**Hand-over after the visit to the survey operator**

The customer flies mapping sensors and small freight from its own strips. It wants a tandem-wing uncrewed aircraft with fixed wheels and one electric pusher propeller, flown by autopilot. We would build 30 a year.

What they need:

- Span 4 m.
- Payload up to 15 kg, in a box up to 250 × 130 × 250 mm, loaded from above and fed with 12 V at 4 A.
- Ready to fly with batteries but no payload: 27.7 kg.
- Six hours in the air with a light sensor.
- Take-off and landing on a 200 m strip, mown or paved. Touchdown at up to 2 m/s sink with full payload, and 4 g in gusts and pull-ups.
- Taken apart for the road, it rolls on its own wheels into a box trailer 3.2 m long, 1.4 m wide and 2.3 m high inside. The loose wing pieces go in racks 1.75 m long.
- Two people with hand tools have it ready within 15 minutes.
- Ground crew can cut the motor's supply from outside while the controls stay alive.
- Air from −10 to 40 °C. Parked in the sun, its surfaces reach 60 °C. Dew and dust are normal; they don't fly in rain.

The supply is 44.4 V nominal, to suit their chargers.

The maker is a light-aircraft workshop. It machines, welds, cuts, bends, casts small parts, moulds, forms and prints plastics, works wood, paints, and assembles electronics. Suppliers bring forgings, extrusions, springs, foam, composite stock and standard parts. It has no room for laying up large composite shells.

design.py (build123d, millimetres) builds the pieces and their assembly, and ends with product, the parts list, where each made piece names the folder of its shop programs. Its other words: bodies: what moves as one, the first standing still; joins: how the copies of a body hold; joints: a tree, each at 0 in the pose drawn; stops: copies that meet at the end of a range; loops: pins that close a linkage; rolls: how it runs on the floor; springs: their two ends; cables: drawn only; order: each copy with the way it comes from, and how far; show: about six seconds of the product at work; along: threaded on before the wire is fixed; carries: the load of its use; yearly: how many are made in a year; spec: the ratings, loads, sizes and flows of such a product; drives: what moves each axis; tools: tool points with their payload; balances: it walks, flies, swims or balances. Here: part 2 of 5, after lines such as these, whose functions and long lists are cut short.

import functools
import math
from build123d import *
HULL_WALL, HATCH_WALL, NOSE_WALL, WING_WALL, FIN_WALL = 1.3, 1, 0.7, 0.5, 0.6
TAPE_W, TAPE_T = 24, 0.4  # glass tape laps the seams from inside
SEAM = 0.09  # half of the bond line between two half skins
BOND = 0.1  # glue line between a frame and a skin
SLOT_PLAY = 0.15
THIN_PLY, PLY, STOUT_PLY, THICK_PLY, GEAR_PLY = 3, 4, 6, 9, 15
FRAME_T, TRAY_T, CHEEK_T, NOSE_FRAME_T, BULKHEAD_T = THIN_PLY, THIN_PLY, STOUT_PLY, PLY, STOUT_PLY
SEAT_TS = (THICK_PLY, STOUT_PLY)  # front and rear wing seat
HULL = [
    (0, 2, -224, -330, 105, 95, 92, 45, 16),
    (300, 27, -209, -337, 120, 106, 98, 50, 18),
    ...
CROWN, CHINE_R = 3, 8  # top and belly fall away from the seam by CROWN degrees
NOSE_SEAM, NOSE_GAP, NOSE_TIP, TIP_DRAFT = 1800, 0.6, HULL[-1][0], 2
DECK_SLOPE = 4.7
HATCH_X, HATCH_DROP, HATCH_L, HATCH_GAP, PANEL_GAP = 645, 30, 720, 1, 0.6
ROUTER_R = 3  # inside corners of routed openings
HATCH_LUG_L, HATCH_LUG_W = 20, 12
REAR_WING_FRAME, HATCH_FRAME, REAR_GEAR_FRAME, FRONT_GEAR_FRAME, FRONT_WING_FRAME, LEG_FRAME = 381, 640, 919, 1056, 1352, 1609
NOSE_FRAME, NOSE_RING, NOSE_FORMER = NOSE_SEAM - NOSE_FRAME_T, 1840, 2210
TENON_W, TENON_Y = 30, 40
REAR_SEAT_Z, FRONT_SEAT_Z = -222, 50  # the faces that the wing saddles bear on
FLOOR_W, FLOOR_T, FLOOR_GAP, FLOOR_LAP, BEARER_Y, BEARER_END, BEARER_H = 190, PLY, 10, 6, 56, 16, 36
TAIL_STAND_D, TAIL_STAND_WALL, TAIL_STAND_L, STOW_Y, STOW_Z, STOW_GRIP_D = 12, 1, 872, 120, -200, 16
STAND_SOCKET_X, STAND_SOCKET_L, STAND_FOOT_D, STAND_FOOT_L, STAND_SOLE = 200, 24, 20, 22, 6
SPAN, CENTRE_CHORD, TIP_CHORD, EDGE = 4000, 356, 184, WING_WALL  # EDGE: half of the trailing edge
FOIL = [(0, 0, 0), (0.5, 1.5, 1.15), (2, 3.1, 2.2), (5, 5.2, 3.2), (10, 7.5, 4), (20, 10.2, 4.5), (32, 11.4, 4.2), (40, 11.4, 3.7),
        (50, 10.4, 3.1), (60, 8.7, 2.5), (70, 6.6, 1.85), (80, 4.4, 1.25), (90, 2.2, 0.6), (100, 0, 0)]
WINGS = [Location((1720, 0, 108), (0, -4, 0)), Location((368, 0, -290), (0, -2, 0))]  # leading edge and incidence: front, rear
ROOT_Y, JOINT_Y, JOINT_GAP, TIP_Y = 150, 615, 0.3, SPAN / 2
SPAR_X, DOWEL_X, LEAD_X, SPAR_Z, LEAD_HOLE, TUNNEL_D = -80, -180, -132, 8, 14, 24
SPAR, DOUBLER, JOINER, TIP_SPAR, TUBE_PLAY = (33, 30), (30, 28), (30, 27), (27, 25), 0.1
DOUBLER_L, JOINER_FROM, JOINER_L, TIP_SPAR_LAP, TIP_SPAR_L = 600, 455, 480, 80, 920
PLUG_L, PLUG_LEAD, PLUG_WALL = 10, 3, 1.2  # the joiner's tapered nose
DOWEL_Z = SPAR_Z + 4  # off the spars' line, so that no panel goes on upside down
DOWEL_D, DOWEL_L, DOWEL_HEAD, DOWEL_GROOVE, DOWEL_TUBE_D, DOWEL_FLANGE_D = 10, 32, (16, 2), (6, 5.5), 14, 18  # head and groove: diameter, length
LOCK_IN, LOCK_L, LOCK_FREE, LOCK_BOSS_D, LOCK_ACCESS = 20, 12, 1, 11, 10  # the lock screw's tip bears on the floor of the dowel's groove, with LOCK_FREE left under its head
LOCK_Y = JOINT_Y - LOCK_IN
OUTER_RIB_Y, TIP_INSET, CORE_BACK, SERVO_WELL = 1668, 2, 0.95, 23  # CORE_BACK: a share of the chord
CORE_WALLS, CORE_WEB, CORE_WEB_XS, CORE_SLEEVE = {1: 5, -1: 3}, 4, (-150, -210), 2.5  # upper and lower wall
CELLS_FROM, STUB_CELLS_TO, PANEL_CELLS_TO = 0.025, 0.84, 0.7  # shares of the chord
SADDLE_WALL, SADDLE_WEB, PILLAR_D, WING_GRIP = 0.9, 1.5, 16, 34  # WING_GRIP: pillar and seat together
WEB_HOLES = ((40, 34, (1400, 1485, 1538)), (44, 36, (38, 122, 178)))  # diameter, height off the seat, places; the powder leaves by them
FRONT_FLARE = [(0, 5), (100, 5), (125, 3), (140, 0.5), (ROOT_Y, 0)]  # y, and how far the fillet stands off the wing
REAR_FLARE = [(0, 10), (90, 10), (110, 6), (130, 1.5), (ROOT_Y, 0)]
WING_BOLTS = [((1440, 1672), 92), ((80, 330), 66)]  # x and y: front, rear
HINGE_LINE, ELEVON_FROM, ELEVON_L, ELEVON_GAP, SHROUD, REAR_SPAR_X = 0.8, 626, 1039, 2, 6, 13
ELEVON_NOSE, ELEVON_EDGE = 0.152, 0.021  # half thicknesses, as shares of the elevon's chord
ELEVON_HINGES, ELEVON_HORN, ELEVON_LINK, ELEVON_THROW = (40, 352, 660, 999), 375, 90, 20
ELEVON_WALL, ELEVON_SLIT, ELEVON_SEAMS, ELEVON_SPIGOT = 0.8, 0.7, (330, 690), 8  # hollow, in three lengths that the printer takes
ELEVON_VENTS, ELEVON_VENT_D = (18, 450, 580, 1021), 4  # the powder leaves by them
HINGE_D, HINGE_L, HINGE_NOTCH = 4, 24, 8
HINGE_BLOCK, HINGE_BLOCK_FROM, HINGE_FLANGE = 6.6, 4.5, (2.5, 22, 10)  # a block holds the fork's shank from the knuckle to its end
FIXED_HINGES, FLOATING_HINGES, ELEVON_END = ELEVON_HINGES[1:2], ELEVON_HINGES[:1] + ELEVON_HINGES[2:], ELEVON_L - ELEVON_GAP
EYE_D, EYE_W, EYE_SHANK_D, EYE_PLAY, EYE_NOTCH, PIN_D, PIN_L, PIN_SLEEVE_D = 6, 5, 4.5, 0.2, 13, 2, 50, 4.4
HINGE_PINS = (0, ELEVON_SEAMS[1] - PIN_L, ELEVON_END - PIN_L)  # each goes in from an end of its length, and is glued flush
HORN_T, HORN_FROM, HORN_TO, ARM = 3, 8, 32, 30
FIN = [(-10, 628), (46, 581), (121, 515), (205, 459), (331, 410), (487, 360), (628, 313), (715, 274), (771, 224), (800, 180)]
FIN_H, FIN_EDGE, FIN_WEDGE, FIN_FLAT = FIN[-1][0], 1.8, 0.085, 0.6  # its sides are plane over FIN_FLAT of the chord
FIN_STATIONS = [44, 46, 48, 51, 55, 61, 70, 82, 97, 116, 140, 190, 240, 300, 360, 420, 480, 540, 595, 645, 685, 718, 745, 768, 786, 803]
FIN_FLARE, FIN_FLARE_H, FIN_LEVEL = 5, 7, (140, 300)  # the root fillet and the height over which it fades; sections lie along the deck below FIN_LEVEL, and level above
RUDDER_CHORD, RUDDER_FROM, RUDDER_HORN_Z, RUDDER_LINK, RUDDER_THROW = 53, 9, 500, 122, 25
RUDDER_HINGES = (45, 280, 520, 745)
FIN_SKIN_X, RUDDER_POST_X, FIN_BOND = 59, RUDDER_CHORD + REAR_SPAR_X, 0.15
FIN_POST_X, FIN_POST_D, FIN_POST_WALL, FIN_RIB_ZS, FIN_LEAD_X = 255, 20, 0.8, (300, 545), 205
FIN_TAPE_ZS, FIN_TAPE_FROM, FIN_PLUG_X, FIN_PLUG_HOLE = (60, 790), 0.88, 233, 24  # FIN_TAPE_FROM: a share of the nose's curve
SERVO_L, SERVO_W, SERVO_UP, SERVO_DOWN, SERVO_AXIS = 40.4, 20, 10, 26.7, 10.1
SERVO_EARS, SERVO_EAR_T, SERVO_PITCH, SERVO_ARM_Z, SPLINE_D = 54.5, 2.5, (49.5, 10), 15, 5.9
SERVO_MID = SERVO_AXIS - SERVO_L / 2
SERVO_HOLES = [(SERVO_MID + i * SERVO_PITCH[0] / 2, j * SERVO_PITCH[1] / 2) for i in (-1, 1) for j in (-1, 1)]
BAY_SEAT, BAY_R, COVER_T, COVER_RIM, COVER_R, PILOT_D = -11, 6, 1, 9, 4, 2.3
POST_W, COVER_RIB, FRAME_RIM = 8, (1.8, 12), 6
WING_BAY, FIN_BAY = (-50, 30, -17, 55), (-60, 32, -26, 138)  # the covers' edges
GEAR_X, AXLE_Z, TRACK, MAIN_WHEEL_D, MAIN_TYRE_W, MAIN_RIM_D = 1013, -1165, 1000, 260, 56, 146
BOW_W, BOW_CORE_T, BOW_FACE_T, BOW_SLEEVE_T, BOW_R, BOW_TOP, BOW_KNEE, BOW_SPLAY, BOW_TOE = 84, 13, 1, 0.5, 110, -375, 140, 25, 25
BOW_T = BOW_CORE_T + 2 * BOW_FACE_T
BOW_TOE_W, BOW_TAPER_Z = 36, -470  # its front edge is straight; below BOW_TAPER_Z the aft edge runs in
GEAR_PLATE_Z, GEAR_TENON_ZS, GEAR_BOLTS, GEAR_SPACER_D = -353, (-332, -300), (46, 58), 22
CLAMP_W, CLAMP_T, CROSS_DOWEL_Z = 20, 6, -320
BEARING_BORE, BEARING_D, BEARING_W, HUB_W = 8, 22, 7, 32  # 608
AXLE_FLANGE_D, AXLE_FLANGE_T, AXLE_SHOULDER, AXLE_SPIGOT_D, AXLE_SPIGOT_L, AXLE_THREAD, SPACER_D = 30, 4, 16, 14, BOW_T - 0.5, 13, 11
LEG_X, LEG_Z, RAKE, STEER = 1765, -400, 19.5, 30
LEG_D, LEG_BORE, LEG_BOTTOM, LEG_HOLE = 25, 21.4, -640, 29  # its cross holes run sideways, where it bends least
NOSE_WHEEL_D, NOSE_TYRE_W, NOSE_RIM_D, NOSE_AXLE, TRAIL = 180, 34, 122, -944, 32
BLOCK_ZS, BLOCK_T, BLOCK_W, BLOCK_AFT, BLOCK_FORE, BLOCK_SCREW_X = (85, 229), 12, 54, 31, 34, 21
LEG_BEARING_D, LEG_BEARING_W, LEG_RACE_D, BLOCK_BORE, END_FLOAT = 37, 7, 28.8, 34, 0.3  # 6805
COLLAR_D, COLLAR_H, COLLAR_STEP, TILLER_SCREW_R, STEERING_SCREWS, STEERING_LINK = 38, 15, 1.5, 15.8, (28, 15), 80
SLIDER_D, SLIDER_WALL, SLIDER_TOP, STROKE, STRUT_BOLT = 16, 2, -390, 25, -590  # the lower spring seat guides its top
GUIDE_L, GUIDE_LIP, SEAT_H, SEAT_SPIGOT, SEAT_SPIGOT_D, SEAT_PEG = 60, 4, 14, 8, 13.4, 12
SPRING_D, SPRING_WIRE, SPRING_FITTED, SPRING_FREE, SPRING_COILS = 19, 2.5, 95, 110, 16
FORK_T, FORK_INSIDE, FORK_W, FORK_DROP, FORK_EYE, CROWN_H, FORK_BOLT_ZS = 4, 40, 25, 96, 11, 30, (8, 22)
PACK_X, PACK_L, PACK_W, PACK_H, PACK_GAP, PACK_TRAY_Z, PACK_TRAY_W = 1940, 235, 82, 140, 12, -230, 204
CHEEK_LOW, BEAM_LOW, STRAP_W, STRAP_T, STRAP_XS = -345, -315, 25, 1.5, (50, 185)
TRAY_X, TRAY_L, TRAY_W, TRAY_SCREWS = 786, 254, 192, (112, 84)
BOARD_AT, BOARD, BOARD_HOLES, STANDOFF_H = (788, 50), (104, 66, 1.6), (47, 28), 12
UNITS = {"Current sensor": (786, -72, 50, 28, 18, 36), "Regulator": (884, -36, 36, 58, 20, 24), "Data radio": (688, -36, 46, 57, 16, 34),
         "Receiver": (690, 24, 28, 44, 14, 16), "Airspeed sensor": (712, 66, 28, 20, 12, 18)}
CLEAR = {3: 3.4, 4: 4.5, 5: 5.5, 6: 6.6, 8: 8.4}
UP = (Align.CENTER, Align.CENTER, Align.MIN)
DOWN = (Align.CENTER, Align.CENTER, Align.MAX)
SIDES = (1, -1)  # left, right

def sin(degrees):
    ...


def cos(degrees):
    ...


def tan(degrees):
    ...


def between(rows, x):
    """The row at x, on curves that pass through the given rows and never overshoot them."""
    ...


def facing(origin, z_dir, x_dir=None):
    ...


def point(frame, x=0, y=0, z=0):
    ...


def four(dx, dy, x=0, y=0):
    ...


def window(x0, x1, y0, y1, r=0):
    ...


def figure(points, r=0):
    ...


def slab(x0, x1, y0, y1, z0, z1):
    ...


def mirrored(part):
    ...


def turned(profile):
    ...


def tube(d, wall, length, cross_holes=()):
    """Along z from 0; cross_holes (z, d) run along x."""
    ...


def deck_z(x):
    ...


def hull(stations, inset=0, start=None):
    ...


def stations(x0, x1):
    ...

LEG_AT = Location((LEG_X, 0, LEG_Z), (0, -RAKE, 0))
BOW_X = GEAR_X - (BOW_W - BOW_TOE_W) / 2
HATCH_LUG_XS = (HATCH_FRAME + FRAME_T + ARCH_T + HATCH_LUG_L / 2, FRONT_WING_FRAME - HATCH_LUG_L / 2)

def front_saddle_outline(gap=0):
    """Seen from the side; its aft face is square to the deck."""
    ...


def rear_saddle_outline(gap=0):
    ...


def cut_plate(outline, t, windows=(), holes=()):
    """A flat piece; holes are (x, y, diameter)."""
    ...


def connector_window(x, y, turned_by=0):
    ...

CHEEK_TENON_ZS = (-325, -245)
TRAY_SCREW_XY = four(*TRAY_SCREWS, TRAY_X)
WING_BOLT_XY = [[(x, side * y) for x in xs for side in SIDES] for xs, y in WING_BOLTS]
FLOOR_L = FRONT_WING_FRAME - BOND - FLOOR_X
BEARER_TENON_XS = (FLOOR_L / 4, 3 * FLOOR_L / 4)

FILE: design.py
def make_floor_bearer():
    """Drawn in x, and in z from the floor's underside."""
    under = [(0, -BEARER_END), (20, -BEARER_END), (80, -BEARER_H), (FLOOR_L - 80, -BEARER_H), (FLOOR_L, 6 - BEARER_H), (FLOOR_L, -BEARER_END), (FLOOR_L + FLOOR_LAP, -BEARER_END)]
    with BuildSketch() as sketch:
        add(figure([*under, (FLOOR_L + FLOOR_LAP, 0), (0, 0)]))
        for x in BEARER_TENON_XS:
            add(window(x - TENON_W / 2, x + TENON_W / 2, -1, FLOOR_T))
    return cut_plate(sketch.sketch, PLY)


def make_payload_floor():
    """It lies on two bearers, with its face grain across them and no holes between, for narrow loads; its slots take the payload's straps."""
    slots = [window(x - 15, x + 15, y - 3, y + 3, 2.5) for x, y in four(FLOOR_L / 4, FLOOR_W / 2 - 20, FLOOR_L / 2)]
    tenons = [window(x - (TENON_W + SLOT_PLAY) / 2, x + (TENON_W + SLOT_PLAY) / 2, y - (PLY + SLOT_PLAY) / 2, y + (PLY + SLOT_PLAY) / 2) for x in BEARER_TENON_XS for y in (-BEARER_Y, BEARER_Y)]
    return cut_plate(window(0, FLOOR_L, -FLOOR_W / 2, FLOOR_W / 2, 6), FLOOR_T, slots + tenons)


def make_avionics_tray():
    holes = [(x, y, CLEAR[4]) for x, y in TRAY_SCREW_XY] + [(x, y, CLEAR[3]) for x, y in [*UNIT_SCREW_XY, *STANDOFF_XY]]
    vent = window(BOARD_AT[0] - 34, BOARD_AT[0] + 34, BOARD_AT[1] - 22, BOARD_AT[1] + 22, 10)
    notch = window(HATCH_FRAME, HATCH_LUG_XS[0] + HATCH_LUG_L / 2 + FRAME_T + 2, -HATCH_LUG_W / 2 - 2, HATCH_LUG_W / 2 + 2, 3)  # it lifts out past the hatch's lug
    return cut_plate(window(TRAY_X - TRAY_L / 2, TRAY_X + TRAY_L / 2, -TRAY_W / 2, TRAY_W / 2, 8), TRAY_T, [vent, notch], holes)


UNIT_SCREW_XY = [(x + side * pitch / 2, y) for x, y, *_, pitch in UNITS.values() for side in SIDES]
STANDOFF_XY = four(*BOARD_HOLES, *BOARD_AT)
PACK_END = PACK_X + PACK_L
PACK_YS = [side * (PACK_W + PACK_GAP) / 2 for side in SIDES]
BLOCK_TOP = BLOCK_ZS[1] + BLOCK_T


def make_pack_tray():
    slots = [window(PACK_X + x - STRAP_W / 2 - 1, PACK_X + x + STRAP_W / 2 + 1, a, b, 1.5) for x in STRAP_XS
             for a, b in ((-PACK_GAP / 2 - 1, PACK_GAP / 2 + 1), *((side * (PACK_GAP / 2 + PACK_W - 2), side * (PACK_GAP / 2 + PACK_W + 4)) for side in SIDES))]
    stops = [window(x - SLOT_PLAY / 2, x + PLY + SLOT_PLAY / 2, y - (TENON_W + SLOT_PLAY) / 2, y + (TENON_W + SLOT_PLAY) / 2) for x in PACK_STOP_XS for y in (-60, 60)]
    airy = [window(x0, x1, side * 44, side * 80, 12) for x0, x1 in ((PACK_X + 80, PACK_X + 155), (NOSE_SEAM + 14, PACK_X - 20)) for side in SIDES]
    return cut_plate(window(NOSE_SEAM, PACK_END + 20, -PACK_TRAY_W / 2, PACK_TRAY_W / 2, 6), TRAY_T, [*slots, *stops, *airy, window(NOSE_SEAM + 14, PACK_X - 20, -18, 18, 10)])


PACK_STOP_XS = (PACK_X - PLY - 0.5, PACK_END + 0.5)


def make_pack_stop():
    with BuildSketch() as sketch:
        add(figure([(-86, 0), (86, 0), (74, 32), (-74, 32)]))
        for side in SIDES:
            add(window(side * 60 - TENON_W / 2, side * 60 + TENON_W / 2, -TRAY_T, 1))
    return cut_plate(sketch.sketch, PLY)


CHEEK_HOLES = [(1664, -298, 60), (1658, -230, 44), (1732, -248, 60), (1758, -180, 40), (1840, -272, 46), (1900, -267, 42), (1952, -262, 34), (2030, -257, 26), (2075, -252, 20)]


def make_cheek():
    """Drawn in x and z. It holds the nose leg's blocks and runs on forward as the beam under the packs."""
    x0, corner = LEG_FRAME + FRAME_T, point(LEG_AT, 0, 0, BLOCK_TOP + CHEEK_T)
    top = [(x, corner.Z + (x - corner.X) * tan(RAKE)) for x in (NOSE_FRAME, x0)]
    with BuildSketch() as sketch:
        add(figure([(x0, CHEEK_LOW), (NOSE_FRAME, CHEEK_LOW), (NOSE_FRAME, BEAM_LOW), (NOSE_SEAM + 40, BEAM_LOW), (PACK_END + 20, PACK_TRAY_Z - 20), (PACK_END + 20, PACK_TRAY_Z), (NOSE_FRAME, PACK_TRAY_Z), *top]))
        for z in CHEEK_TENON_ZS:
            add(window(LEG_FRAME, x0 + 1, z, z + TENON_W))
    straps = [window(PACK_X + x - STRAP_W / 2 - 1, PACK_X + x + STRAP_W / 2 + 1, PACK_TRAY_Z - 3, PACK_TRAY_Z + 5) for x in STRAP_XS]
    screws = [(at.X, at.Z, CLEAR[5]) for at in (point(LEG_AT, side * BLOCK_SCREW_X, 0, z + BLOCK_T / 2) for z in BLOCK_ZS for side in SIDES)]
    return cut_plate(sketch.sketch, CHEEK_T, straps, [*screws, *CHEEK_HOLES])


# ---------------------------------------------------------------- wings: x forward from the leading edge, z up from the chord

FOIL_ROWS = [(math.sqrt(row[0] / 100), row[1] / 100, row[2] / 100) for row in FOIL]


def chord(y):
    return CENTRE_CHORD + (TIP_CHORD - CENTRE_CHORD) * abs(y) / TIP_Y


def foil_point(y, t, face, inset=0):
    """On the upper (1) or lower (-1) face, where t is about the root of the share of the chord. The nose has 3 degrees of draft."""
    def outer(s):
        share = 0.01 * s + 0.99 * s * s
        return Vector(-chord(y) * share, chord(y) * between(FOIL_ROWS, s)[1 if face > 0 else 2] + EDGE * share)
    along = (outer(t + 0.002) - outer(t - 0.002)).normalized()
    at = outer(t) - Vector(along.Y * (t < 1), -along.X) * inset
    return Vector(at.X, face * (SEAM + at.Y * (t > 0)))


def foil_edge(y, face, inset=0, back=1.0, front=0):
    ts = [math.sqrt(front) + (math.sqrt(back) - math.sqrt(front)) * k / 24 for k in range(25)]
    return Edge.make_spline([foil_point(y, t, face, inset(t) if callable(inset) else inset) for t in ts], parameters=ts)


def closed(first, second):
    return Wire([first, Edge.make_line(first @ 1, second @ 1), second, Edge.make_line(second @ 0, first @ 0)])


def foil_wire(y, inset=0, back=1.0):
    return closed(foil_edge(y, 1, inset, back), foil_edge(y, -1, inset, back))


def across(y):
    return Plane.XZ.offset(-y).location


def wing_skin(y0, y1, face):
    return Solid.make_loft([closed(foil_edge(y, face), foil_edge(y, face, WING_WALL)).moved(across(y)) for y in (y0, y1)], ruled=True)


def hinge_point(y):
    upper, lower = (foil_point(y, math.sqrt(HINGE_LINE), face) for face in SIDES)
    return Vector(upper.X, y, (upper.Y + lower.Y) / 2)


def elevon_frame(side):
    """At the inner end of the hinge line: x forward, y outward along it."""
    start = hinge_point(side * ELEVON_FROM)
    outward = (hinge_point(side * TIP_Y) - start).normalized()
    normal = (start - Vector(-chord(ELEVON_FROM), start.Y, 0)).cross(outward)
    return facing(start, normal, outward.cross(normal))


ELEVON_AT = {side: elevon_frame(side) for side in SIDES}
ELEVON_CHORDS = [(1 - HINGE_LINE) * chord(point(ELEVON_AT[1], 0, s).Y) for s in (0, ELEVON_L)]
WING_LINK_AT = {side: ELEVON_AT[side] * Pos(0, ELEVON_HORN, 0) * Rot(0 if side > 0 else 180, 0, 0) for side in SIDES}  # on the hinge line, z away from the rod


def wing_bay():
    """The servo's axis, from the hinge line: it lies parallel to the flat underside."""
    y = WING_LINK_AT[1].position.Y
    a, b = (point(WING_LINK_AT[1].inverse(), at.X, y, at.Y) for at in (foil_point(y, t, -1, WING_WALL + BOND + 0.1) for t in (0.6, 0.8)))
    slope = (a.Z - b.Z) / (a.X - b.X)
    return Location((ELEVON_LINK, 0, a.Z + (ELEVON_LINK - a.X) * slope - BAY_SEAT * math.hypot(1, slope)), (0, -math.degrees(math.atan(slope)), 0))


WING_BAY_AT = wing_bay()


def bay_outline(edges, hand, more=0, r=COVER_R):
    x0, x1, y0, y1 = edges
    return window(x0 - more, x1 + more, hand * (y0 - more), hand * (y1 + more), r)


@functools.cache
def stub_skin(face):
    with BuildPart() as skin:
        add(wing_skin(ROOT_Y + SEAM, JOINT_Y - JOINT_GAP, face))
        if face < 0:
            with Locations((DOWEL_X, LOCK_Y)):
                Cylinder(LOCK_ACCESS / 2, 60, mode=Mode.SUBTRACT)
    return skin.part


def elevon_opening():
    corners = [point(ELEVON_AT[1], x, s) for x, s in ((SHROUD, -ELEVON_GAP), (SHROUD, ELEVON_L + ELEVON_GAP), (-100, ELEVON_L + ELEVON_GAP), (-100, -ELEVON_GAP))]
    return [(c.X, c.Y) for c in corners]


def wing_bay_opening():
    return bay_outline(WING_BAY, -1, PANEL_GAP).face().moved(WING_LINK_AT[1] * WING_BAY_AT * Pos(0, 0, BAY_SEAT))


@functools.cache
def panel_skin(face):
    with BuildPart() as skin:
        add(wing_skin(JOINT_Y + JOINT_GAP, TIP_Y, face))
        with BuildSketch():
            add(figure(elevon_opening(), ROUTER_R))
        extrude(amount=50, both=True, mode=Mode.SUBTRACT)
        if face < 0:
            extrude(wing_bay_opening(), amount=6, both=True, dir=(0, 0, 1), mode=Mode.SUBTRACT)
    return skin.part


def make_left_upper_stub_skin():
    return stub_skin(1)


def make_left_lower_stub_skin():
    return stub_skin(-1)


def make_right_upper_stub_skin():
    return mirrored(stub_skin(1))


def make_right_lower_stub_skin():
    return mirrored(stub_skin(-1))


def make_left_upper_panel_skin():
    return panel_skin(1)


def make_left_lower_panel_skin():
    return panel_skin(-1)


def make_right_upper_panel_skin():
    return mirrored(panel_skin(1))


def make_right_lower_panel_skin():
    return mirrored(panel_skin(-1))


# Ribs: y of the inner face, and thickness
RIBS = {"Stub root rib": (ROOT_Y, THIN_PLY), "Stub end rib": (JOINT_Y - PLY, PLY), "Panel root rib": (JOINT_Y, PLY),
        "Outer rib": (OUTER_RIB_Y, THIN_PLY), "Tip rib": (TIP_Y - TIP_INSET - THIN_PLY, THIN_PLY)}
REAR_SPAR_FACE = REAR_SPAR_X + THIN_PLY  # its front, from the hinge line


def rib(name, holes=(), windows=()):
    y, t = RIBS[name]
    return cut_plate(Face(foil_wire(y + t, WING_WALL + BOND, 1 - 12 / chord(y))), t, windows, holes)


def make_stub_root_rib():
    return rib("Stub root rib", [(SPAR_X, SPAR_Z, SPAR[0]), (LEAD_X, SPAR_Z, LEAD_HOLE), (-38, SPAR_Z, 26), (-176, DOWEL_Z - 2, 24), (-214, SPAR_Z, 16)])


def make_stub_end_rib():
    return rib("Stub end rib", [(SPAR_X, SPAR_Z, SPAR[0]), (DOWEL_X, DOWEL_Z, DOWEL_TUBE_D + 0.2)], [connector_window(LEAD_X, SPAR_Z)])


def make_panel_root_rib():
    return rib("Panel root rib", [(SPAR_X, SPAR_Z, JOINER[0]), (DOWEL_X, DOWEL_Z, DOWEL_D + 0.1)], [connector_window(LEAD_X, SPAR_Z)])


def make_outer_rib():
    """It closes the elevon's opening, from the rear spar aft."""
    spar = Plane(ELEVON_AT[1] * Pos(REAR_SPAR_FACE, 0, 0) * Rot(0, 90, 0))
    ends = [(spar.intersect(Axis((0, OUTER_RIB_Y, z), (1, 0, 0))).X, z) for z in (-30, 50)]
    return rib("Outer rib", windows=[figure([*ends, (10, 50), (10, -30)])])


def make_tip_rib():
    return rib("Tip rib")


def hinge_windows(hinges):
    half = (HINGE_BLOCK + SLOT_PLAY) / 2
    return [window(s - half, s + half, -half, half) for s in hinges]


def make_rear_spar():
    """Drawn along the hinge line, and up from it."""
    def station(x, y):
        return (y - point(ELEVON_AT[1], x).Y) / Plane(ELEVON_AT[1]).y_dir.Y

    def corner(s, face):
        at = point(ELEVON_AT[1], REAR_SPAR_X, s, face * ELEVON_NOSE * ELEVON_CHORDS[0])
        skin = foil_point(at.Y, math.sqrt(-at.X / chord(at.Y)), face, WING_WALL + BOND)
        return s, point(ELEVON_AT[1].inverse(), skin.X, at.Y, skin.Y).Z
    s0, s1 = station(REAR_SPAR_FACE, JOINT_Y + PLY + 0.05), station(REAR_SPAR_X, OUTER_RIB_Y - 0.05)
    outline = figure([corner(s0, -1), corner(s1, -1), corner(s1, 1), corner(s0, 1)])
    return cut_plate(outline, THIN_PLY, hinge_windows(ELEVON_HINGES))


def make_hinge_block(shank=HINGE_D):
    """From the hinge line; its flange bears on the front of the rear spar or the rudder post."""
    t, length, height = HINGE_FLANGE
    with BuildPart() as block:
        add(slab(HINGE_BLOCK_FROM, HINGE_L, -HINGE_BLOCK / 2, HINGE_BLOCK / 2, -HINGE_BLOCK / 2, HINGE_BLOCK / 2))
        add(slab(REAR_SPAR_FACE, REAR_SPAR_FACE + t, -length / 2, length / 2, -height / 2, height / 2))
        with Locations(facing((HINGE_BLOCK_FROM, 0, 0), (-1, 0, 0))):
            CounterSinkHole(shank / 2 + 0.1, shank / 2 + 0.4, counter_sink_angle=90)
    return block.part


def make_eye_block():
    return make_hinge_block(EYE_SHANK_D)


def make_hinge_eye():
    """Its shank is glued in an eye block; the elevon's pin turns and slides in it."""
    with BuildPart() as eye:
        with Locations(Plane.YZ):
            Cylinder(EYE_SHANK_D / 2, HINGE_L, align=UP)
        chamfer(eye.edges().filter_by(GeomType.CIRCLE).sort_by(Axis.X)[-1], 0.8)
        with Locations(Plane.XZ):
            Cylinder(EYE_D / 2, EYE_W)
            Hole((PIN_D + EYE_PLAY) / 2)
    return eye.part


TIP_SPAR_FROM = JOINER_FROM + JOINER_L - TIP_SPAR_LAP
SPAR_L = 2 * (JOINT_Y - 0.5)


def cell_wire(y, back):
    upper, lower = (foil_edge(y, face, WING_WALL + BOND + CORE_WALLS[face], back, CELLS_FROM) for face in SIDES)
    return closed(upper, lower).moved(across(y))


def core(first, last, cells_to, spar_d, bores, blocks=()):
    """The foam between two ribs, with a sleeve round the spar; bores are (x, z, diameter, from y, to y), and blocks stay solid."""
    with BuildPart() as cells:
        add(Solid.make_loft([cell_wire(y, cells_to) for y in (RIBS[first][0], sum(RIBS[last]))], ruled=True))
        with BuildSketch(Plane.XZ):
            with Locations((SPAR_X, SPAR_Z)):
                Circle(spar_d / 2 + CORE_SLEEVE)
                Rectangle(spar_d / 2, 100)
            with Locations(*[(x, 0) for x in CORE_WEB_XS]):
                Rectangle(CORE_WEB, 100)
        extrude(amount=-SPAN, mode=Mode.SUBTRACT)
        for block in blocks:
            add(block, mode=Mode.SUBTRACT)
    with BuildPart() as foam:
        add(Solid.make_loft([foil_wire(y, WING_WALL + BOND, CORE_BACK).moved(across(y)) for y in (sum(RIBS[first]) + 0.05, RIBS[last][0] - 0.05)], ruled=True))
        add(cells.part, mode=Mode.SUBTRACT)
        for x, z, d, y0, y1 in bores:
            with Locations(facing((x, y0, z), (0, 1, 0))):
                Cylinder(d / 2, y1 - y0, align=UP, mode=Mode.SUBTRACT)
    return foam.part


@functools.cache
def make_left_stub_core():
    socket = JOINT_Y - DOWEL_L - 3
    with BuildPart() as foam:
        add(core("Stub root rib", "Stub end rib", STUB_CELLS_TO, SPAR[0], [(SPAR_X, SPAR_Z, SPAR[0] + 0.1, 0, JOINT_Y), (DOWEL_X, DOWEL_Z, DOWEL_FLANGE_D + 0.5, socket, JOINT_Y)]))
        add(slab(DOWEL_X - LOCK_BOSS_D / 2 - 1, DOWEL_X + LOCK_BOSS_D / 2 + 1, socket, JOINT_Y, -30, DOWEL_Z), mode=Mode.SUBTRACT)
    return foam.part


def make_right_stub_core():
    return mirrored(make_left_stub_core())


@functools.cache
def make_left_panel_core():
    bay, (x0, x1, y0, y1) = Plane(WING_LINK_AT[1] * WING_BAY_AT * Pos(0, 0, BAY_SEAT)), WING_BAY
    bores = [(SPAR_X, SPAR_Z, JOINER[0] + 0.1, 0, JOINER_FROM + JOINER_L + 1), (SPAR_X, SPAR_Z, TIP_SPAR[0] + 0.1, 0, TIP_SPAR_FROM + TIP_SPAR_L + 1),
             (LEAD_X, SPAR_Z, TUNNEL_D, bay.origin.Y - y1 - 2 * TUNNEL_D, bay.origin.Y - y1), (DOWEL_X, DOWEL_Z, DOWEL_HEAD[0] + 1, 0, JOINT_Y + PLY + DOWEL_HEAD[1] + 1)]
    behind_spar = slab(-100, REAR_SPAR_FACE + 0.05, -50, ELEVON_L + 50, -30, 30).moved(ELEVON_AT[1]) & slab(-400, 0, 0, OUTER_RIB_Y + THIN_PLY + 0.05, -50, 50)
    with BuildPart() as servo_box:
        with BuildSketch(bay):
            add(bay_outline(WING_BAY, -1, FRAME_RIM + CORE_WEB))
        extrude(amount=2 * STOUT_PLY, both=True)
    with BuildPart() as foam:
        add(core("Panel root rib", "Tip rib", PANEL_CELLS_TO, JOINER[0], bores, [servo_box.part]))
        add(behind_spar, mode=Mode.SUBTRACT)
        with Locations(*[ELEVON_AT[1] * Pos(REAR_SPAR_FACE, s) for s in ELEVON_HINGES]):
            Box(2 * (HINGE_L + 1 - REAR_SPAR_FACE), HINGE_FLANGE[1] + 2, HINGE_FLANGE[2] + 1, mode=Mode.SUBTRACT)
        with BuildSketch(bay):
            add(bay_outline(WING_BAY, -1, FRAME_RIM + 0.5))
        extrude(amount=STOUT_PLY + BOND, both=True, mode=Mode.SUBTRACT)
        with BuildSketch(bay):
            add(window(x0 + COVER_RIM, x1, -y0 - COVER_RIM, -y1 - TUNNEL_D, BAY_R))
        extrude(amount=SERVO_WELL, both=True, mode=Mode.SUBTRACT)
        with BuildSketch(bay):
            with Locations(*cover_screws(WING_BAY, -1)):
                Circle(2)
        extrude(amount=STOUT_PLY + 4, mode=Mode.SUBTRACT)  # room for the screws' tips
    return foam.part


def make_right_panel_core():
    return mirrored(make_left_panel_core())


def make_carbon_tube(size, length):
    """Its bore comes off a mandrel, and its outside is ground to slide in the next size."""
    outside, bore = size
    return tube(outside - TUBE_PLAY, (outside - TUBE_PLAY - bore) / 2, length)


def make_joiner_plug():
    """Its spigot is glued in the joiner; its taper finds the spar tube."""
    r, spigot = JOINER[0] / 2 - TUBE_PLAY, JOINER[1] / 2 - BOND
    outside = [(0, -PLUG_L), (r - PLUG_LEAD, -PLUG_L), (r, -1), (r, 0), (spigot, 0), (spigot, PLUG_L)]
    return turned([*outside, (spigot - PLUG_WALL, PLUG_L), (spigot - PLUG_WALL, -2), (r - PLUG_LEAD - PLUG_WALL, PLUG_WALL - PLUG_L), (0, PLUG_WALL - PLUG_L)])


# The dowel and its tube: z outward from the panel's seam, x up
DOWEL = [(DOWEL_D / 2 - 2, -DOWEL_L), (DOWEL_D / 2, 5 - DOWEL_L), (DOWEL_D / 2, PLY), (DOWEL_HEAD[0] / 2, PLY), (DOWEL_HEAD[0] / 2, PLY + DOWEL_HEAD[1])]
LOCK_SEAT = DOWEL_GROOVE[0] / 2 + LOCK_L - LOCK_FREE
LOCK_AT = facing((-LOCK_SEAT, 0, -LOCK_IN), (-1, 0, 0))


def make_dowel():
    with BuildPart() as dowel:
        add(turned([(0, -DOWEL_L), *DOWEL, (0, PLY + DOWEL_HEAD[1])]))
        with Locations((0, 0, -LOCK_IN - DOWEL_GROOVE[1] / 2)):
            add(tube(2 * DOWEL_D, DOWEL_D - DOWEL_GROOVE[0] / 2, DOWEL_GROOVE[1]), mode=Mode.SUBTRACT)
    return dowel.part


def make_dowel_tube():
    """Its flange lies behind the stub's end rib; its bore is long along the chord, so that the joiner alone places the panel."""
    r, flange, end = DOWEL_TUBE_D / 2, DOWEL_FLANGE_D / 2, -DOWEL_L - 2
    with BuildPart() as socket:
        add(turned([(0, end), (r, end), (r, -PLY - 2), (flange, -PLY - 2), (flange, -PLY), (r, -PLY), (r, -JOINT_GAP), (0, -JOINT_GAP)]))
        with Locations(LOCK_AT):
            Cylinder(LOCK_BOSS_D / 2, LOCK_SEAT, align=DOWN)
            Hole(2.5, LOCK_SEAT)  # M4 heat-set insert
        with BuildSketch():
            SlotOverall(DOWEL_D + 0.8, DOWEL_D + 0.2, rotation=90)
        extrude(amount=end, mode=Mode.SUBTRACT)
    return socket.part


PILLAR_HS = [WING_GRIP - t for t in SEAT_TS]


def root_fillet(wing, flare, reach, wall=0, back=1.0):
    sections = [foil_wire(ROOT_Y, lambda t: wall - between(flare, min(abs(y), ROOT_Y))[1] * (1 - 0.8 * t ** 4), back).moved(wing * across(y)) for y in range(-195, 196, 15)]
    return Solid.make_loft(sections) & slab(-100, NOSE_SEAM, -reach, reach, -400, 200)


STAND_SOCKET_AT = Location((STAND_SOCKET_X, 0, between(HULL, STAND_SOCKET_X)[3]), (0, DECK_SLOPE, 0))  # about plumb as the aircraft stands


def saddle(k, outline, flare, seat_z, outward, sockets=()):
    """A wing's middle: the piece of the fuselage that it replaces, with the root fillets, three webs, a floor outside the outer two, and four pillars."""
    wing, web_y, x0, x1 = WINGS[k], WING_BOLTS[k][1], outline[0][0], outline[2][0]
    with BuildPart() as side_view:
        with BuildSketch(Plane.XZ):
            add(figure(outline, [ROUTER_R] * 4 if k == 0 else [0.5, ROUTER_R, ROUTER_R, 0.5]))
        extrude(amount=200, both=True)
    with BuildPart() as between_ends:
        with BuildSketch(Plane.XZ):
            add(figure([(x + math.copysign(SADDLE_WEB, (x0 + x1) / 2 - x), z - outward * 2 * (z == seat_z)) for x, z in outline]))
        extrude(amount=200, both=True)
    with BuildPart() as webs:
        with BuildSketch(*[Plane.XZ.offset(y) for y in (-web_y, 0, web_y)]):
            add(window(x0 - 10, x1 + 10, seat_z - 150, seat_z + 150))
            hole, height, xs = WEB_HOLES[k]
            with Locations(*[(x, seat_z + outward * height) for x in xs]):
                Circle(hole / 2, mode=Mode.SUBTRACT)
        extrude(amount=SADDLE_WEB / 2, both=True)
        with BuildSketch(Plane.XY.offset(seat_z)):
            for side in SIDES:
                add(window(x0 - 10, x1 + 10, side * web_y, side * 200))
        extrude(amount=SADDLE_WALL, both=True)
        with Locations(*[(x, y, seat_z) for x, y in WING_BOLT_XY[k]]):
            Cylinder(PILLAR_D / 2, 320)
        for at in sockets:
            with Locations(at):
                Cylinder(TAIL_STAND_D / 2 + 3, 2 * (STAND_SOCKET_L + 3))
    with BuildPart() as part:
        add(hull(stations(x0, x1)) & side_view.part)
        add(root_fillet(wing, flare, ROOT_Y))
        room = hull(stations(x0, x1), SADDLE_WALL) & between_ends.part
        add(room - webs.part, mode=Mode.SUBTRACT)
        add(root_fillet(wing, flare, ROOT_Y - SADDLE_WEB, SADDLE_WALL, 0.92) - webs.part, mode=Mode.SUBTRACT)
        for x, d in ((SPAR_X, SPAR[0] + 0.2), (LEAD_X, LEAD_HOLE)):
            with Locations(wing * Location((x, 0, SPAR_Z), (90, 0, 0))):
                Cylinder(d / 2, 4 * ROOT_Y, mode=Mode.SUBTRACT)
        with Locations(*[facing((x, y, seat_z + outward * PILLAR_HS[k]), (0, 0, outward)) for x, y in WING_BOLT_XY[k]]):
            Cylinder(CLEAR[6] / 2, 2 * WING_GRIP, mode=Mode.SUBTRACT)
            Cylinder(6.3, 120, align=UP, mode=Mode.SUBTRACT)
        for at in sockets:  # tapered, so that the tail stand sticks in it
            with Locations(at):
                Cone(TAIL_STAND_D / 2 + 0.9, TAIL_STAND_D / 2 - 0.1, 2 * STAND_SOCKET_L, mode=Mode.SUBTRACT)
    return part.part


def make_front_saddle():
    return saddle(0, front_saddle_outline(), FRONT_FLARE, FRONT_SEAT_Z, 1)


def make_rear_saddle():
    return saddle(1, rear_saddle_outline(), REAR_FLARE, REAR_SEAT_Z, -1, [STAND_SOCKET_AT])


# ---------------------------------------------------------------- control surfaces: hinge line along y, trailing edge toward -x


def flap_section(length, nose, edge):
    """Upper trailing corner, where the face meets the round nose, and that face's angle."""
    angle = math.degrees(math.asin(nose / math.hypot(length, edge)) - math.atan2(edge, length))
    return (-length, edge), (-nose * sin(angle), nose * cos(angle)), angle


def flap_body(ys, ends):
    with BuildPart() as body:
        for y, (length, nose, edge) in zip(ys, ends):
            tail, neck, _ = flap_section(length, nose, edge)
            with BuildSketch(Plane.XZ.offset(-y)):
                with BuildLine():
                    Polyline(neck, tail, (tail[0], -tail[1]), (neck[0], -neck[1]))
                    ThreePointArc((neck[0], -neck[1]), (nose, 0), neck)
                make_face()
        loft(ruled=True)
    return body.part


def flap(body, hinges, horn):
    """The body with its notches and holes for the hinges, and its slot for the horn."""
    with BuildPart() as part:
        add(body)
        with BuildSketch():
            with Locations(*[(HINGE_L / 2, s) for s in hinges]):
                SlotCenterToCenter(HINGE_L, HINGE_NOTCH)
        extrude(amount=20, both=True, mode=Mode.SUBTRACT)
        with BuildSketch(Plane.XY.offset(-20)):
            with Locations((-(HORN_FROM + HORN_TO) / 2, horn)):
                SlotCenterToCenter(HORN_TO - HORN_FROM, HORN_T + 0.2)
        extrude(amount=40, mode=Mode.SUBTRACT)
        with Locations(*[facing((0, s, 0), (-1, 0, 0)) for s in hinges]):
            Cylinder((HINGE_D + 0.1) / 2, HINGE_L + 0.5, align=UP, mode=Mode.SUBTRACT)
    return part.part


def fin_half(x):
    return FIN_EDGE + FIN_WEDGE * x


RUDDER_ENDS = [(RUDDER_CHORD, fin_half(RUDDER_CHORD) - 0.3, FIN_EDGE)] * 2
RUDDER_L, RUDDER_HORN = FIN_H - RUDDER_FROM, RUDDER_HORN_Z - RUDDER_FROM


def elevon_body(s0, s1, inset=0):
    def section(s):
        c = ELEVON_CHORDS[0] + (ELEVON_CHORDS[1] - ELEVON_CHORDS[0]) * s / ELEVON_L
        nose, angle = ELEVON_NOSE * c - inset, flap_section(c, ELEVON_NOSE * c, ELEVON_EDGE * c)[2]
        return ((nose / cos(angle) - ELEVON_SLIT) / tan(angle), nose, ELEVON_SLIT) if inset else (c, nose, ELEVON_EDGE * c)
    return flap_body((s0, s1), [section(s0), section(s1)])

@functools.cache
def elevon_bosses():
    """What stays solid round the hinges and the horn."""
    with BuildPart() as bosses:
        for s in ELEVON_HINGES:
            liner = (HINGE_NOTCH if s in FIXED_HINGES else EYE_NOTCH) / 2 + 1
            add(slab(-HINGE_NOTCH / 2 - 1, 20, s - liner, s + liner, -20, 20))
            add(slab(-HINGE_L - 2, 0, s - ELEVON_WALL, s + ELEVON_WALL, -20, 20))
        with Locations(*[facing((0, s, 0), (-1, 0, 0)) for s in FIXED_HINGES]):
            Cylinder(HINGE_D / 2 + 1.2, HINGE_L + 2, align=UP)
        with Locations(*[facing((0, s, 0), (0, 1, 0)) for s in HINGE_PINS]):
            Cylinder(PIN_SLEEVE_D / 2, PIN_L, align=UP)
        add(slab(-HORN_TO - HORN_T, HORN_T - HORN_FROM, ELEVON_HORN - HORN_T, ELEVON_HORN + HORN_T, -20, 20))
    return bosses.part


def elevon_length(s0, s1, room, spigots=False):
    with BuildPart() as shell:
        add(elevon_body(s0, s1))
        if spigots:
            add(elevon_body(s0 - ELEVON_SPIGOT, s1 + ELEVON_SPIGOT, ELEVON_WALL + BOND))
            add(elevon_body(s0 - ELEVON_SPIGOT, s1 + ELEVON_SPIGOT, 2 * ELEVON_WALL + BOND) - elevon_bosses(), mode=Mode.SUBTRACT)
        add(elevon_body(*room, ELEVON_WALL) - elevon_bosses(), mode=Mode.SUBTRACT)
        with Locations(*[facing((PIN_SLEEVE_D / 2 + 0.5, s, 0), (1, 0, 0)) for s in ELEVON_VENTS]):
            Cylinder(ELEVON_VENT_D / 2, 20, align=UP, mode=Mode.SUBTRACT)
        with BuildSketch():
            for s in FLOATING_HINGES:
                add(window(-HINGE_NOTCH / 2, 20, s - EYE_NOTCH / 2, s + EYE_NOTCH / 2, 1))
        extrude(amount=20, both=True, mode=Mode.SUBTRACT)
        with Locations(*[facing((0, s, 0), (0, 1, 0)) for s in HINGE_PINS]):
            Cylinder((PIN_D + 0.1) / 2, PIN_L, align=UP, mode=Mode.SUBTRACT)
    return flap(shell.part, FIXED_HINGES, ELEVON_HORN)


def make_elevon_root():
    return elevon_length(0, ELEVON_SEAMS[0], (ELEVON_WALL, ELEVON_SEAMS[0]))


def make_elevon():
    return elevon_length(*ELEVON_SEAMS, (ELEVON_SEAMS[0] + 2, ELEVON_SEAMS[1] - 2), spigots=True)


def make_elevon_tip():
    return elevon_length(ELEVON_SEAMS[1], ELEVON_END, (ELEVON_SEAMS[1], ELEVON_END - ELEVON_WALL))


def make_rudder():
    return flap(flap_body((0, RUDDER_L), RUDDER_ENDS), RUDDER_HINGES, RUDDER_HORN)


def make_horn():
    with BuildSketch() as sketch:
        add(figure([(-HORN_FROM, 2), (-HORN_TO, 2), (-HORN_TO, -9), (-3, -ARM - 3), (3, -ARM + 3), (-HORN_FROM, -14)]))
        with Locations((0, -ARM)):
            Circle(5)
    return cut_plate(sketch.sketch, HORN_T, holes=[(0, -ARM, 3.1), (-(HORN_FROM + HORN_TO) / 2, -3, 4)])


def servo_cover(edges, hand):
    """The servo lies on it, screwed to two ribbed posts; hand is the side of the arm that the case is on."""
    post = SERVO_L / 2 + 0.3
    with BuildPart() as cover:
        with BuildSketch(Plane.XY.offset(BAY_SEAT)):
            add(bay_outline(edges, hand))
        extrude(amount=-COVER_T)
        with BuildSketch(Plane.XY.offset(BAY_SEAT)):
            add(bay_outline(edges, hand, -COVER_RIM - 0.5, BAY_R))
        extrude(amount=0.7)
        with BuildSketch(Plane.XY.offset(BAY_SEAT)):
            for end in SIDES:
                add(window(SERVO_MID + end * post, SERVO_MID + end * (post + POST_W), hand * SERVO_ARM_Z, hand * (SERVO_ARM_Z + 12)))
        extrude(amount=SERVO_W / 2 - BAY_SEAT - 1)
        with BuildSketch(Plane.XY.offset(BAY_SEAT)):
            for end in SIDES:
                add(window(SERVO_MID + end * (post + POST_W), SERVO_MID + end * (post + POST_W + COVER_RIB[0]), hand * (edges[2] + COVER_RIM + BAY_R), hand * (edges[3] - COVER_RIM - BAY_R)))
        extrude(amount=COVER_RIB[1])
        with Locations(*[facing((x, hand * SERVO_ARM_Z, z), (0, hand, 0)) for x, z in SERVO_HOLES]):
            Cylinder(PILOT_D / 2, 26, mode=Mode.SUBTRACT)
        with BuildSketch(Plane.XY.offset(BAY_SEAT)):
            RectangleRounded(32, HORN_T + 2.5, 2)
            with Locations(*cover_screws(edges, hand)):
                Circle(3.2 / 2)
        extrude(amount=COVER_T + 0.3, both=True, mode=Mode.SUBTRACT)
    return cover.part


def cover_screws(edges, hand):
    x0, x1, y0, y1 = edges
    return four((x1 - x0 - COVER_RIM) / 2, (y1 - y0 - COVER_RIM) / 2, (x0 + x1) / 2, hand * (y0 + y1) / 2)


def servo_frame(outline, edges, hand):
    return cut_plate(outline, STOUT_PLY, [bay_outline(edges, hand, -COVER_RIM, BAY_R)], [(x, y, PILOT_D) for x, y in cover_screws(edges, hand)])


def make_left_servo_cover():
    return servo_cover(WING_BAY, -1)


def make_right_servo_cover():
    return servo_cover(WING_BAY, 1)


def make_fin_servo_cover():
    return servo_cover(FIN_BAY, 1)


def make_wing_servo_frame():
    """It is bedded in the core."""
    return servo_frame(bay_outline(WING_BAY, -1, FRAME_RIM), WING_BAY, -1)


def make_fin_servo_frame():
    """Its edge beside the arm runs on to the upper rib, which takes the servo's torque."""
    (x0, x1, _, y1), rib_face = FIN_BAY, Plane((FIN_LINK_AT * FIN_BAY_AT).inverse() * Pos(0, 0, FIN_RIB_ZS[1]))
    ends = [(x, rib_face.intersect(Axis((x, 0, BAY_SEAT + STOUT_PLY / 2), (0, 1, 0))).Y + 0.06) for x in (x0 - FRAME_RIM, x1 + FRAME_RIM)]
    return servo_frame(figure([*ends, *((x, y1 + FRAME_RIM) for x, _ in ends[::-1])], COVER_R), FIN_BAY, 1)


# ---------------------------------------------------------------- fin

RUDDER_AT = facing((RUDDER_CHORD, 0, RUDDER_FROM), (0, -1, 0), (1, 0, 0))
FIN_LINK_AT = facing((RUDDER_CHORD, 0, RUDDER_HORN_Z), (0, 1, 0), (1, 0, 0))
FIN_BAY_AT = Location((RUDDER_LINK, 0, FIN_WALL + BOND - fin_half(RUDDER_CHORD + RUDDER_LINK) - BAY_SEAT * math.hypot(1, FIN_WEDGE)), (0, math.degrees(math.atan(FIN_WEDGE)), 0))
FIN_ROOT_AT = Location((0, 0, deck_z(0) + 0.45), (0, -DECK_SLOPE, 0))


def fin_lean(z):
    return tan(DECK_SLOPE) * min(1, max(0, (FIN_LEVEL[1] - z) / (FIN_LEVEL[1] - FIN_LEVEL[0])))


def fin_edges(z, inset=0, start=FIN_SKIN_X, side=1, laid_flat=False):
    """One side of the section whose leading edge is at z: a flat, then a curve to that edge."""
    nose, sweep = between(FIN, z)[1], between(FIN, z + 0.5)[1] - between(FIN, z - 0.5)[1]
    flare = FIN_FLARE * math.exp((deck_z(nose) - z) / FIN_FLARE_H)
    inset = inset * math.hypot(1, flare / FIN_FLARE_H) - flare
    x, tip = FIN_FLAT * nose, nose - inset * math.hypot(1, sweep)
    half, run = fin_half(x) - inset, (tip - x) / 2
    corners = [(start, fin_half(start) - inset), (x, half), (x + run, half + FIN_WEDGE * run), (tip - 0.04 * half, 0.75 * half), (tip, SEAM)]
    corners = [(u, side * v, 0 if laid_flat else z + fin_lean(z) * (u - nose)) for u, v in corners]
    return [Edge.make_line(*corners[:2]), Edge.make_bezier(*corners[1:])]


def fin_wire(first, second):
    return Wire([*first, Edge.make_line(first[1] @ 1, second[1] @ 1), *second[::-1], Edge.make_line(second[0] @ 0, first[0] @ 0)])


@functools.cache
def fin_blank():
    return Solid.make_loft([fin_wire(fin_edges(z), fin_edges(z, FIN_WALL)) for z in FIN_STATIONS]) & slab(0, 700, -5, 100, 0, FIN_H)


@functools.cache
def make_left_fin_skin():
    with BuildPart() as skin:
        add(fin_blank())
        with BuildSketch(Plane.XZ):  # its foot is trimmed to the deck
            with BuildLine():
                seam = Spline(*[(x, deck_z(x) + FIN_BOND) for x in range(0, 701, 100)])
                Polyline(seam @ 0, (0, -20), (700, -20), seam @ 1)
            make_face()
        extrude(amount=100, dir=(0, cos(CROWN), -sin(CROWN)), mode=Mode.SUBTRACT)
    return skin.part


def fin_bay_opening():
    return bay_outline(FIN_BAY, 1, PANEL_GAP).face().moved(FIN_LINK_AT * FIN_BAY_AT * Pos(0, 0, BAY_SEAT))


def make_right_fin_skin():
    with BuildPart() as skin:
        add(make_left_fin_skin().mirror(Plane.XZ))
        extrude(fin_bay_opening(), amount=5, both=True, dir=(0, 1, 0), mode=Mode.SUBTRACT)
    return skin.part


def make_fin_tape():
    """It laps the leading edge from inside."""
    def section(z):
        edges = [fin_edges(z, FIN_WALL + BOND + t, side=side)[1].trim(FIN_TAPE_FROM, 1) for t, side in ((0, 1), (0, -1), (TAPE_T, -1), (TAPE_T, 1))]
        return Wire([*edges, *(Edge.make_line(edges[a] @ end, edges[b] @ end) for a, b, end in ((0, 1, 1), (1, 2, 0), (2, 3, 1), (3, 0, 0)))])
    return Solid.make_loft([section(z) for z in FIN_STATIONS]) & slab(0, 700, -50, 50, *FIN_TAPE_ZS)


def fin_rib(top, holes, start=RUDDER_POST_X + THIN_PLY, taped=True):
    outline = Face(fin_wire(*(fin_edges(top, FIN_WALL + BOND, start, side, laid_flat=True) for side in SIDES)))
    tape = window((fin_edges(top, FIN_WALL + BOND + TAPE_T)[1] @ FIN_TAPE_FROM).X - 2, 700, -50, 50)
    return cut_plate(outline, THIN_PLY, [tape] * taped, [(x, 0, d) for x, d in holes])


FIN_ROOT_TOP = 53  # at the leading edge


def make_fin_root_rib():
    """It lies on the sloping deck, and laps its seam."""
    holes = [((x - 0.1) / cos(DECK_SLOPE), d) for x, d in ((FIN_POST_X, FIN_POST_D + 0.8), (FIN_LEAD_X, FIN_PLUG_HOLE), (310, 36), (362, 42), (416, 42), (468, 34))]
    return fin_rib(FIN_ROOT_TOP, holes, RUDDER_POST_X + THIN_PLY + 0.6, taped=False)


def make_lower_fin_rib():
    return fin_rib(FIN_RIB_ZS[0] + THIN_PLY, [(FIN_POST_X, FIN_POST_D + 0.1), (FIN_LEAD_X, 20), (160, 16), (310, 28)])


def make_upper_fin_rib():
    return fin_rib(FIN_RIB_ZS[1] + THIN_PLY, [(FIN_POST_X, FIN_POST_D + 0.1), (FIN_LEAD_X, 20), (160, 16)])


def make_fin_tip_rib():
    return fin_rib(FIN_H, [], taped=False)


RUDDER_POST_FROM = deck_z(RUDDER_POST_X + THIN_PLY) + 0.2


def make_rudder_post():
    half = fin_half(RUDDER_POST_X) - FIN_WALL - BOND
    return cut_plate(window(RUDDER_POST_FROM - RUDDER_FROM, RUDDER_L, -half, half), THIN_PLY, hinge_windows(RUDDER_HINGES))


FIN_POST_L = FIN_RIB_ZS[1] + THIN_PLY + 2 - REAR_SEAT_Z - 1


def make_fin_post():
    return tube(FIN_POST_D, FIN_POST_WALL, FIN_POST_L)


# ---------------------------------------------------------------- landing gear

BOW_FOOT_Y = TRACK / 2 - HUB_W / 2 - AXLE_SHOULDER - AXLE_FLANGE_T - BOW_T / 2
BOW_Z = BOW_TOP - BOW_SLEEVE_T - BOW_T / 2
BOW_LINE = [(BOW_KNEE, BOW_Z), (BOW_FOOT_Y, BOW_Z - (BOW_FOOT_Y - BOW_KNEE) / tan(BOW_SPLAY)), (BOW_FOOT_Y, AXLE_Z - BOW_TOE)]
BOW_UNDER = 2 * BOW_Z - BOW_TOP


def bow_aft_edge(z):
    return -BOW_W / 2 + (BOW_W - BOW_TOE_W) * (z - BOW_TAPER_Z) / (AXLE_Z - BOW_TAPER_Z)


def bow_holes():
    """Mouth, direction and diameter."""
    return [((GEAR_X - BOW_X, side * (BOW_FOOT_Y + BOW_T / 2), AXLE_Z), (0, -side, 0), AXLE_SPIGOT_D + 0.2) for side in SIDES]


def bow_sweep(width, t, outward=0):
    with BuildPart() as bow:
        with BuildLine(Plane.YZ) as line:
            FilletPolyline(*[(-y, z) for y, z in BOW_LINE[::-1]], *BOW_LINE, radius=BOW_R)
        with BuildSketch(Plane((0, -BOW_FOOT_Y, AXLE_Z - BOW_TOE))):
            with Locations((0, -outward)):
                Rectangle(width, t)
        sweep(path=line.wire())
    return bow.part


def bow_layer(t, outward=0):
    with BuildPart() as bow:
        add(bow_sweep(BOW_W, t, outward))
        with BuildSketch(Plane.XZ):
            add(figure([(bow_aft_edge(z), z) for z in (BOW_TAPER_Z + 20, AXLE_Z - 2 * BOW_TOE)] + [(-BOW_W, AXLE_Z - 2 * BOW_TOE)]))
        extrude(amount=TRACK, both=True, mode=Mode.SUBTRACT)
        for at, along, d in bow_holes():
            with Locations(facing(at, along)):
                Cylinder(d / 2, 2 * BOW_T + 2, mode=Mode.SUBTRACT)
    return bow.part


def make_main_bow():
    return bow_layer(BOW_CORE_T)


def make_bow_face(face):
    return bow_layer(BOW_FACE_T, face * (BOW_CORE_T + BOW_FACE_T) / 2)


def make_bow_sleeve():
    with BuildPart() as sleeve:
        add(bow_sweep(BOW_W + 2 * BOW_SLEEVE_T, BOW_T + 2 * BOW_SLEEVE_T))
        add(bow_sweep(BOW_W, BOW_T), mode=Mode.SUBTRACT)
        add(slab(-BOW_W, BOW_W, -TRACK, TRACK, BOW_TAPER_Z, 0), mode=Mode.INTERSECT)
    return sleeve.part


def make_bow_clamp():
    with BuildSketch() as sketch:
        SlotCenterToCenter(2 * GEAR_BOLTS[0], CLAMP_W)
    return cut_plate(sketch.sketch, CLAMP_T, holes=[(side * GEAR_BOLTS[0], 0, CLEAR[6]) for side in SIDES])


AXLE_SEAT = AXLE_FLANGE_T + AXLE_SHOULDER
AXLE_END = AXLE_SEAT + HUB_W + AXLE_THREAD
JOURNAL_D, AXLE_TAP = BEARING_BORE - 0.02, 11.5  # 608 bearings slide on; M8 in the spigot
AXLE_IN = [(AXLE_SPIGOT_D / 2 - 0.5, -AXLE_SPIGOT_L), (AXLE_SPIGOT_D / 2, 0.5 - AXLE_SPIGOT_L), (AXLE_SPIGOT_D / 2, 0), (AXLE_FLANGE_D / 2, 0)]
AXLE_OUT = [(AXLE_FLANGE_D / 2, AXLE_FLANGE_T), (8, AXLE_FLANGE_T), (SPACER_D / 2, AXLE_SEAT - 2), (SPACER_D / 2, AXLE_SEAT), (JOURNAL_D / 2, AXLE_SEAT), (JOURNAL_D / 2, AXLE_END - 0.8), (JOURNAL_D / 2 - 0.8, AXLE_END)]


def make_main_axle():
    bore = [(0, AXLE_TAP + 3 - AXLE_SPIGOT_L), (3.4, AXLE_TAP + 3 - AXLE_SPIGOT_L), (3.4, AXLE_TAP - AXLE_SPIGOT_L), (4, AXLE_TAP - AXLE_SPIGOT_L), (4, -AXLE_SPIGOT_L)]
    return turned([*bore, *AXLE_IN, *AXLE_OUT, (0, AXLE_END)])


GEAR_SPACER_L = GEAR_PLATE_Z - BOW_TOP - CLAMP_T


def make_gear_spacer():
    return tube(GEAR_SPACER_D, (GEAR_SPACER_D - CLEAR[6]) / 2, GEAR_SPACER_L)


BEARING_SPACER_L, FORK_SPACER_L, NUT_SPACER_L, SPACER_BORE = HUB_W - 2 * BEARING_W, (FORK_INSIDE - HUB_W) / 2, 2, 8.2


def make_bearing_spacer():
    return tube(SPACER_D, (SPACER_D - SPACER_BORE) / 2, BEARING_SPACER_L)


def make_fork_spacer():
    return tube(SPACER_D, (SPACER_D - SPACER_BORE) / 2, FORK_SPACER_L)


def make_nut_spacer():
    return tube(SPACER_D, (SPACER_D - SPACER_BORE) / 2, NUT_SPACER_L)


TILLER_Z = BLOCK_TOP + COLLAR_STEP + COLLAR_H
COLLAR_ZS = (BLOCK_ZS[0] - END_FLOAT - COLLAR_STEP - COLLAR_H, TILLER_Z - COLLAR_H)
SPRING_Z = SLIDER_TOP + SEAT_H
SEAT_BOLT = SPRING_Z + SPRING_FITTED + SEAT_H / 2
CROWN_Z = NOSE_AXLE + FORK_DROP
LEG_L = TILLER_Z + HORN_T - LEG_BOTTOM
LEG_GROUND_D = LEG_D - 0.03  # 6805 bearings slide on
LEG_HOLES = [(STRUT_BOLT - LEG_BOTTOM, 5.1), *((z - LEG_BOTTOM, 4.1) for z in (SEAT_BOLT, *(c + COLLAR_H / 2 for c in COLLAR_ZS)))]


def make_nose_leg():
    return tube(LEG_GROUND_D, (LEG_GROUND_D - LEG_BORE) / 2, LEG_L, LEG_HOLES)


def cross_drilled(profile, z, d):
    with BuildPart() as part:
        add(turned(profile))
        with Locations(Plane.YZ.shift_origin((0, 0, z))):
            Cylinder(d / 2, 100, mode=Mode.SUBTRACT)
    return part.part


COLLAR_BORE, GUIDE_BORE, TAP_DEPTH = LEG_D + 0.1, SLIDER_D + 0.1, 8
COLLAR_NECK = [(LEG_RACE_D / 2 - 0.1, -COLLAR_STEP), (LEG_RACE_D / 2 - 0.1, 0)]  # it bears on the inner ring alone
COLLAR = [(COLLAR_D / 2 - 0.5, 0), (COLLAR_D / 2, 0.5), (COLLAR_D / 2, COLLAR_H - 0.5), (COLLAR_D / 2 - 0.5, COLLAR_H)]
GUIDE = [(LEG_D / 2, -GUIDE_LIP), (LEG_D / 2, 0), (LEG_BORE / 2 - 0.1, 0), (LEG_BORE / 2 - 0.1, GUIDE_L - 1), (LEG_BORE / 2 - 1.1, GUIDE_L)]
SEAT_PEG_R = SLIDER_D / 2 - SLIDER_WALL - 0.1
SEAT_FOOT = [(SEAT_PEG_R - 1, -SEAT_PEG), (SEAT_PEG_R, 1 - SEAT_PEG), (SEAT_PEG_R, 0)]
SEAT = [(LEG_BORE / 2 - 0.7, 0), (LEG_BORE / 2 - 0.2, 0.5), (LEG_BORE / 2 - 0.2, SEAT_H), (SEAT_SPIGOT_D / 2, SEAT_H), (SEAT_SPIGOT_D / 2, SEAT_H + SEAT_SPIGOT - 1), (SEAT_SPIGOT_D / 2 - 1, SEAT_H + SEAT_SPIGOT)]


def make_leg_collar():
    with BuildPart() as collar:
        add(cross_drilled([(COLLAR_BORE / 2, -COLLAR_STEP), *COLLAR_NECK, *COLLAR, (COLLAR_BORE / 2, COLLAR_H)], COLLAR_H / 2, 4.1))
        with Locations(*[(0, side * TILLER_SCREW_R, COLLAR_H) for side in SIDES]):
            Hole(1.5, TAP_DEPTH)  # M3
            Hole(1.25, COLLAR_H - 2)
    return collar.part


def make_strut_guide():
    return cross_drilled([(GUIDE_BORE / 2, -GUIDE_LIP), *GUIDE, (GUIDE_BORE / 2, GUIDE_L)], STRUT_BOLT - LEG_BOTTOM, 5.1)


def make_spring_seat():
    return cross_drilled([(0, -SEAT_PEG), *SEAT_FOOT, *SEAT, (0, SEAT_H + SEAT_SPIGOT)], SEAT_H / 2, 4.1)


def make_strut_spring():
    return tube(SPRING_D, SPRING_WIRE, SPRING_FITTED)


SLIDER_L, SLOT_W = SLIDER_TOP - CROWN_Z, 5.1
SLOT_Z = STRUT_BOLT - CROWN_Z - STROKE / 2


def make_strut_slider():
    with BuildPart() as slider:
        add(tube(SLIDER_D, SLIDER_WALL, SLIDER_L))
        with BuildSketch(Plane.XZ):
            with Locations((0, SLOT_Z)):
                SlotCenterToCenter(STROKE, SLOT_W, rotation=90)
        extrude(amount=SLIDER_D, both=True, mode=Mode.SUBTRACT)
        with Locations(*[Plane.XZ.shift_origin((0, 0, z)) for z in FORK_BOLT_ZS]):
            Cylinder(4.1 / 2, 2 * SLIDER_D, mode=Mode.SUBTRACT)
    return slider.part


def make_fork_crown():
    with BuildPart() as crown:
        Box(FORK_W, FORK_INSIDE, CROWN_H, align=UP)
        Cylinder(GUIDE_BORE / 2, CROWN_H, align=UP, mode=Mode.SUBTRACT)
        with Locations(*[Plane.XZ.shift_origin((0, 0, z)) for z in FORK_BOLT_ZS]):
            Cylinder(4.1 / 2, 2 * FORK_INSIDE, mode=Mode.SUBTRACT)
    return crown.part
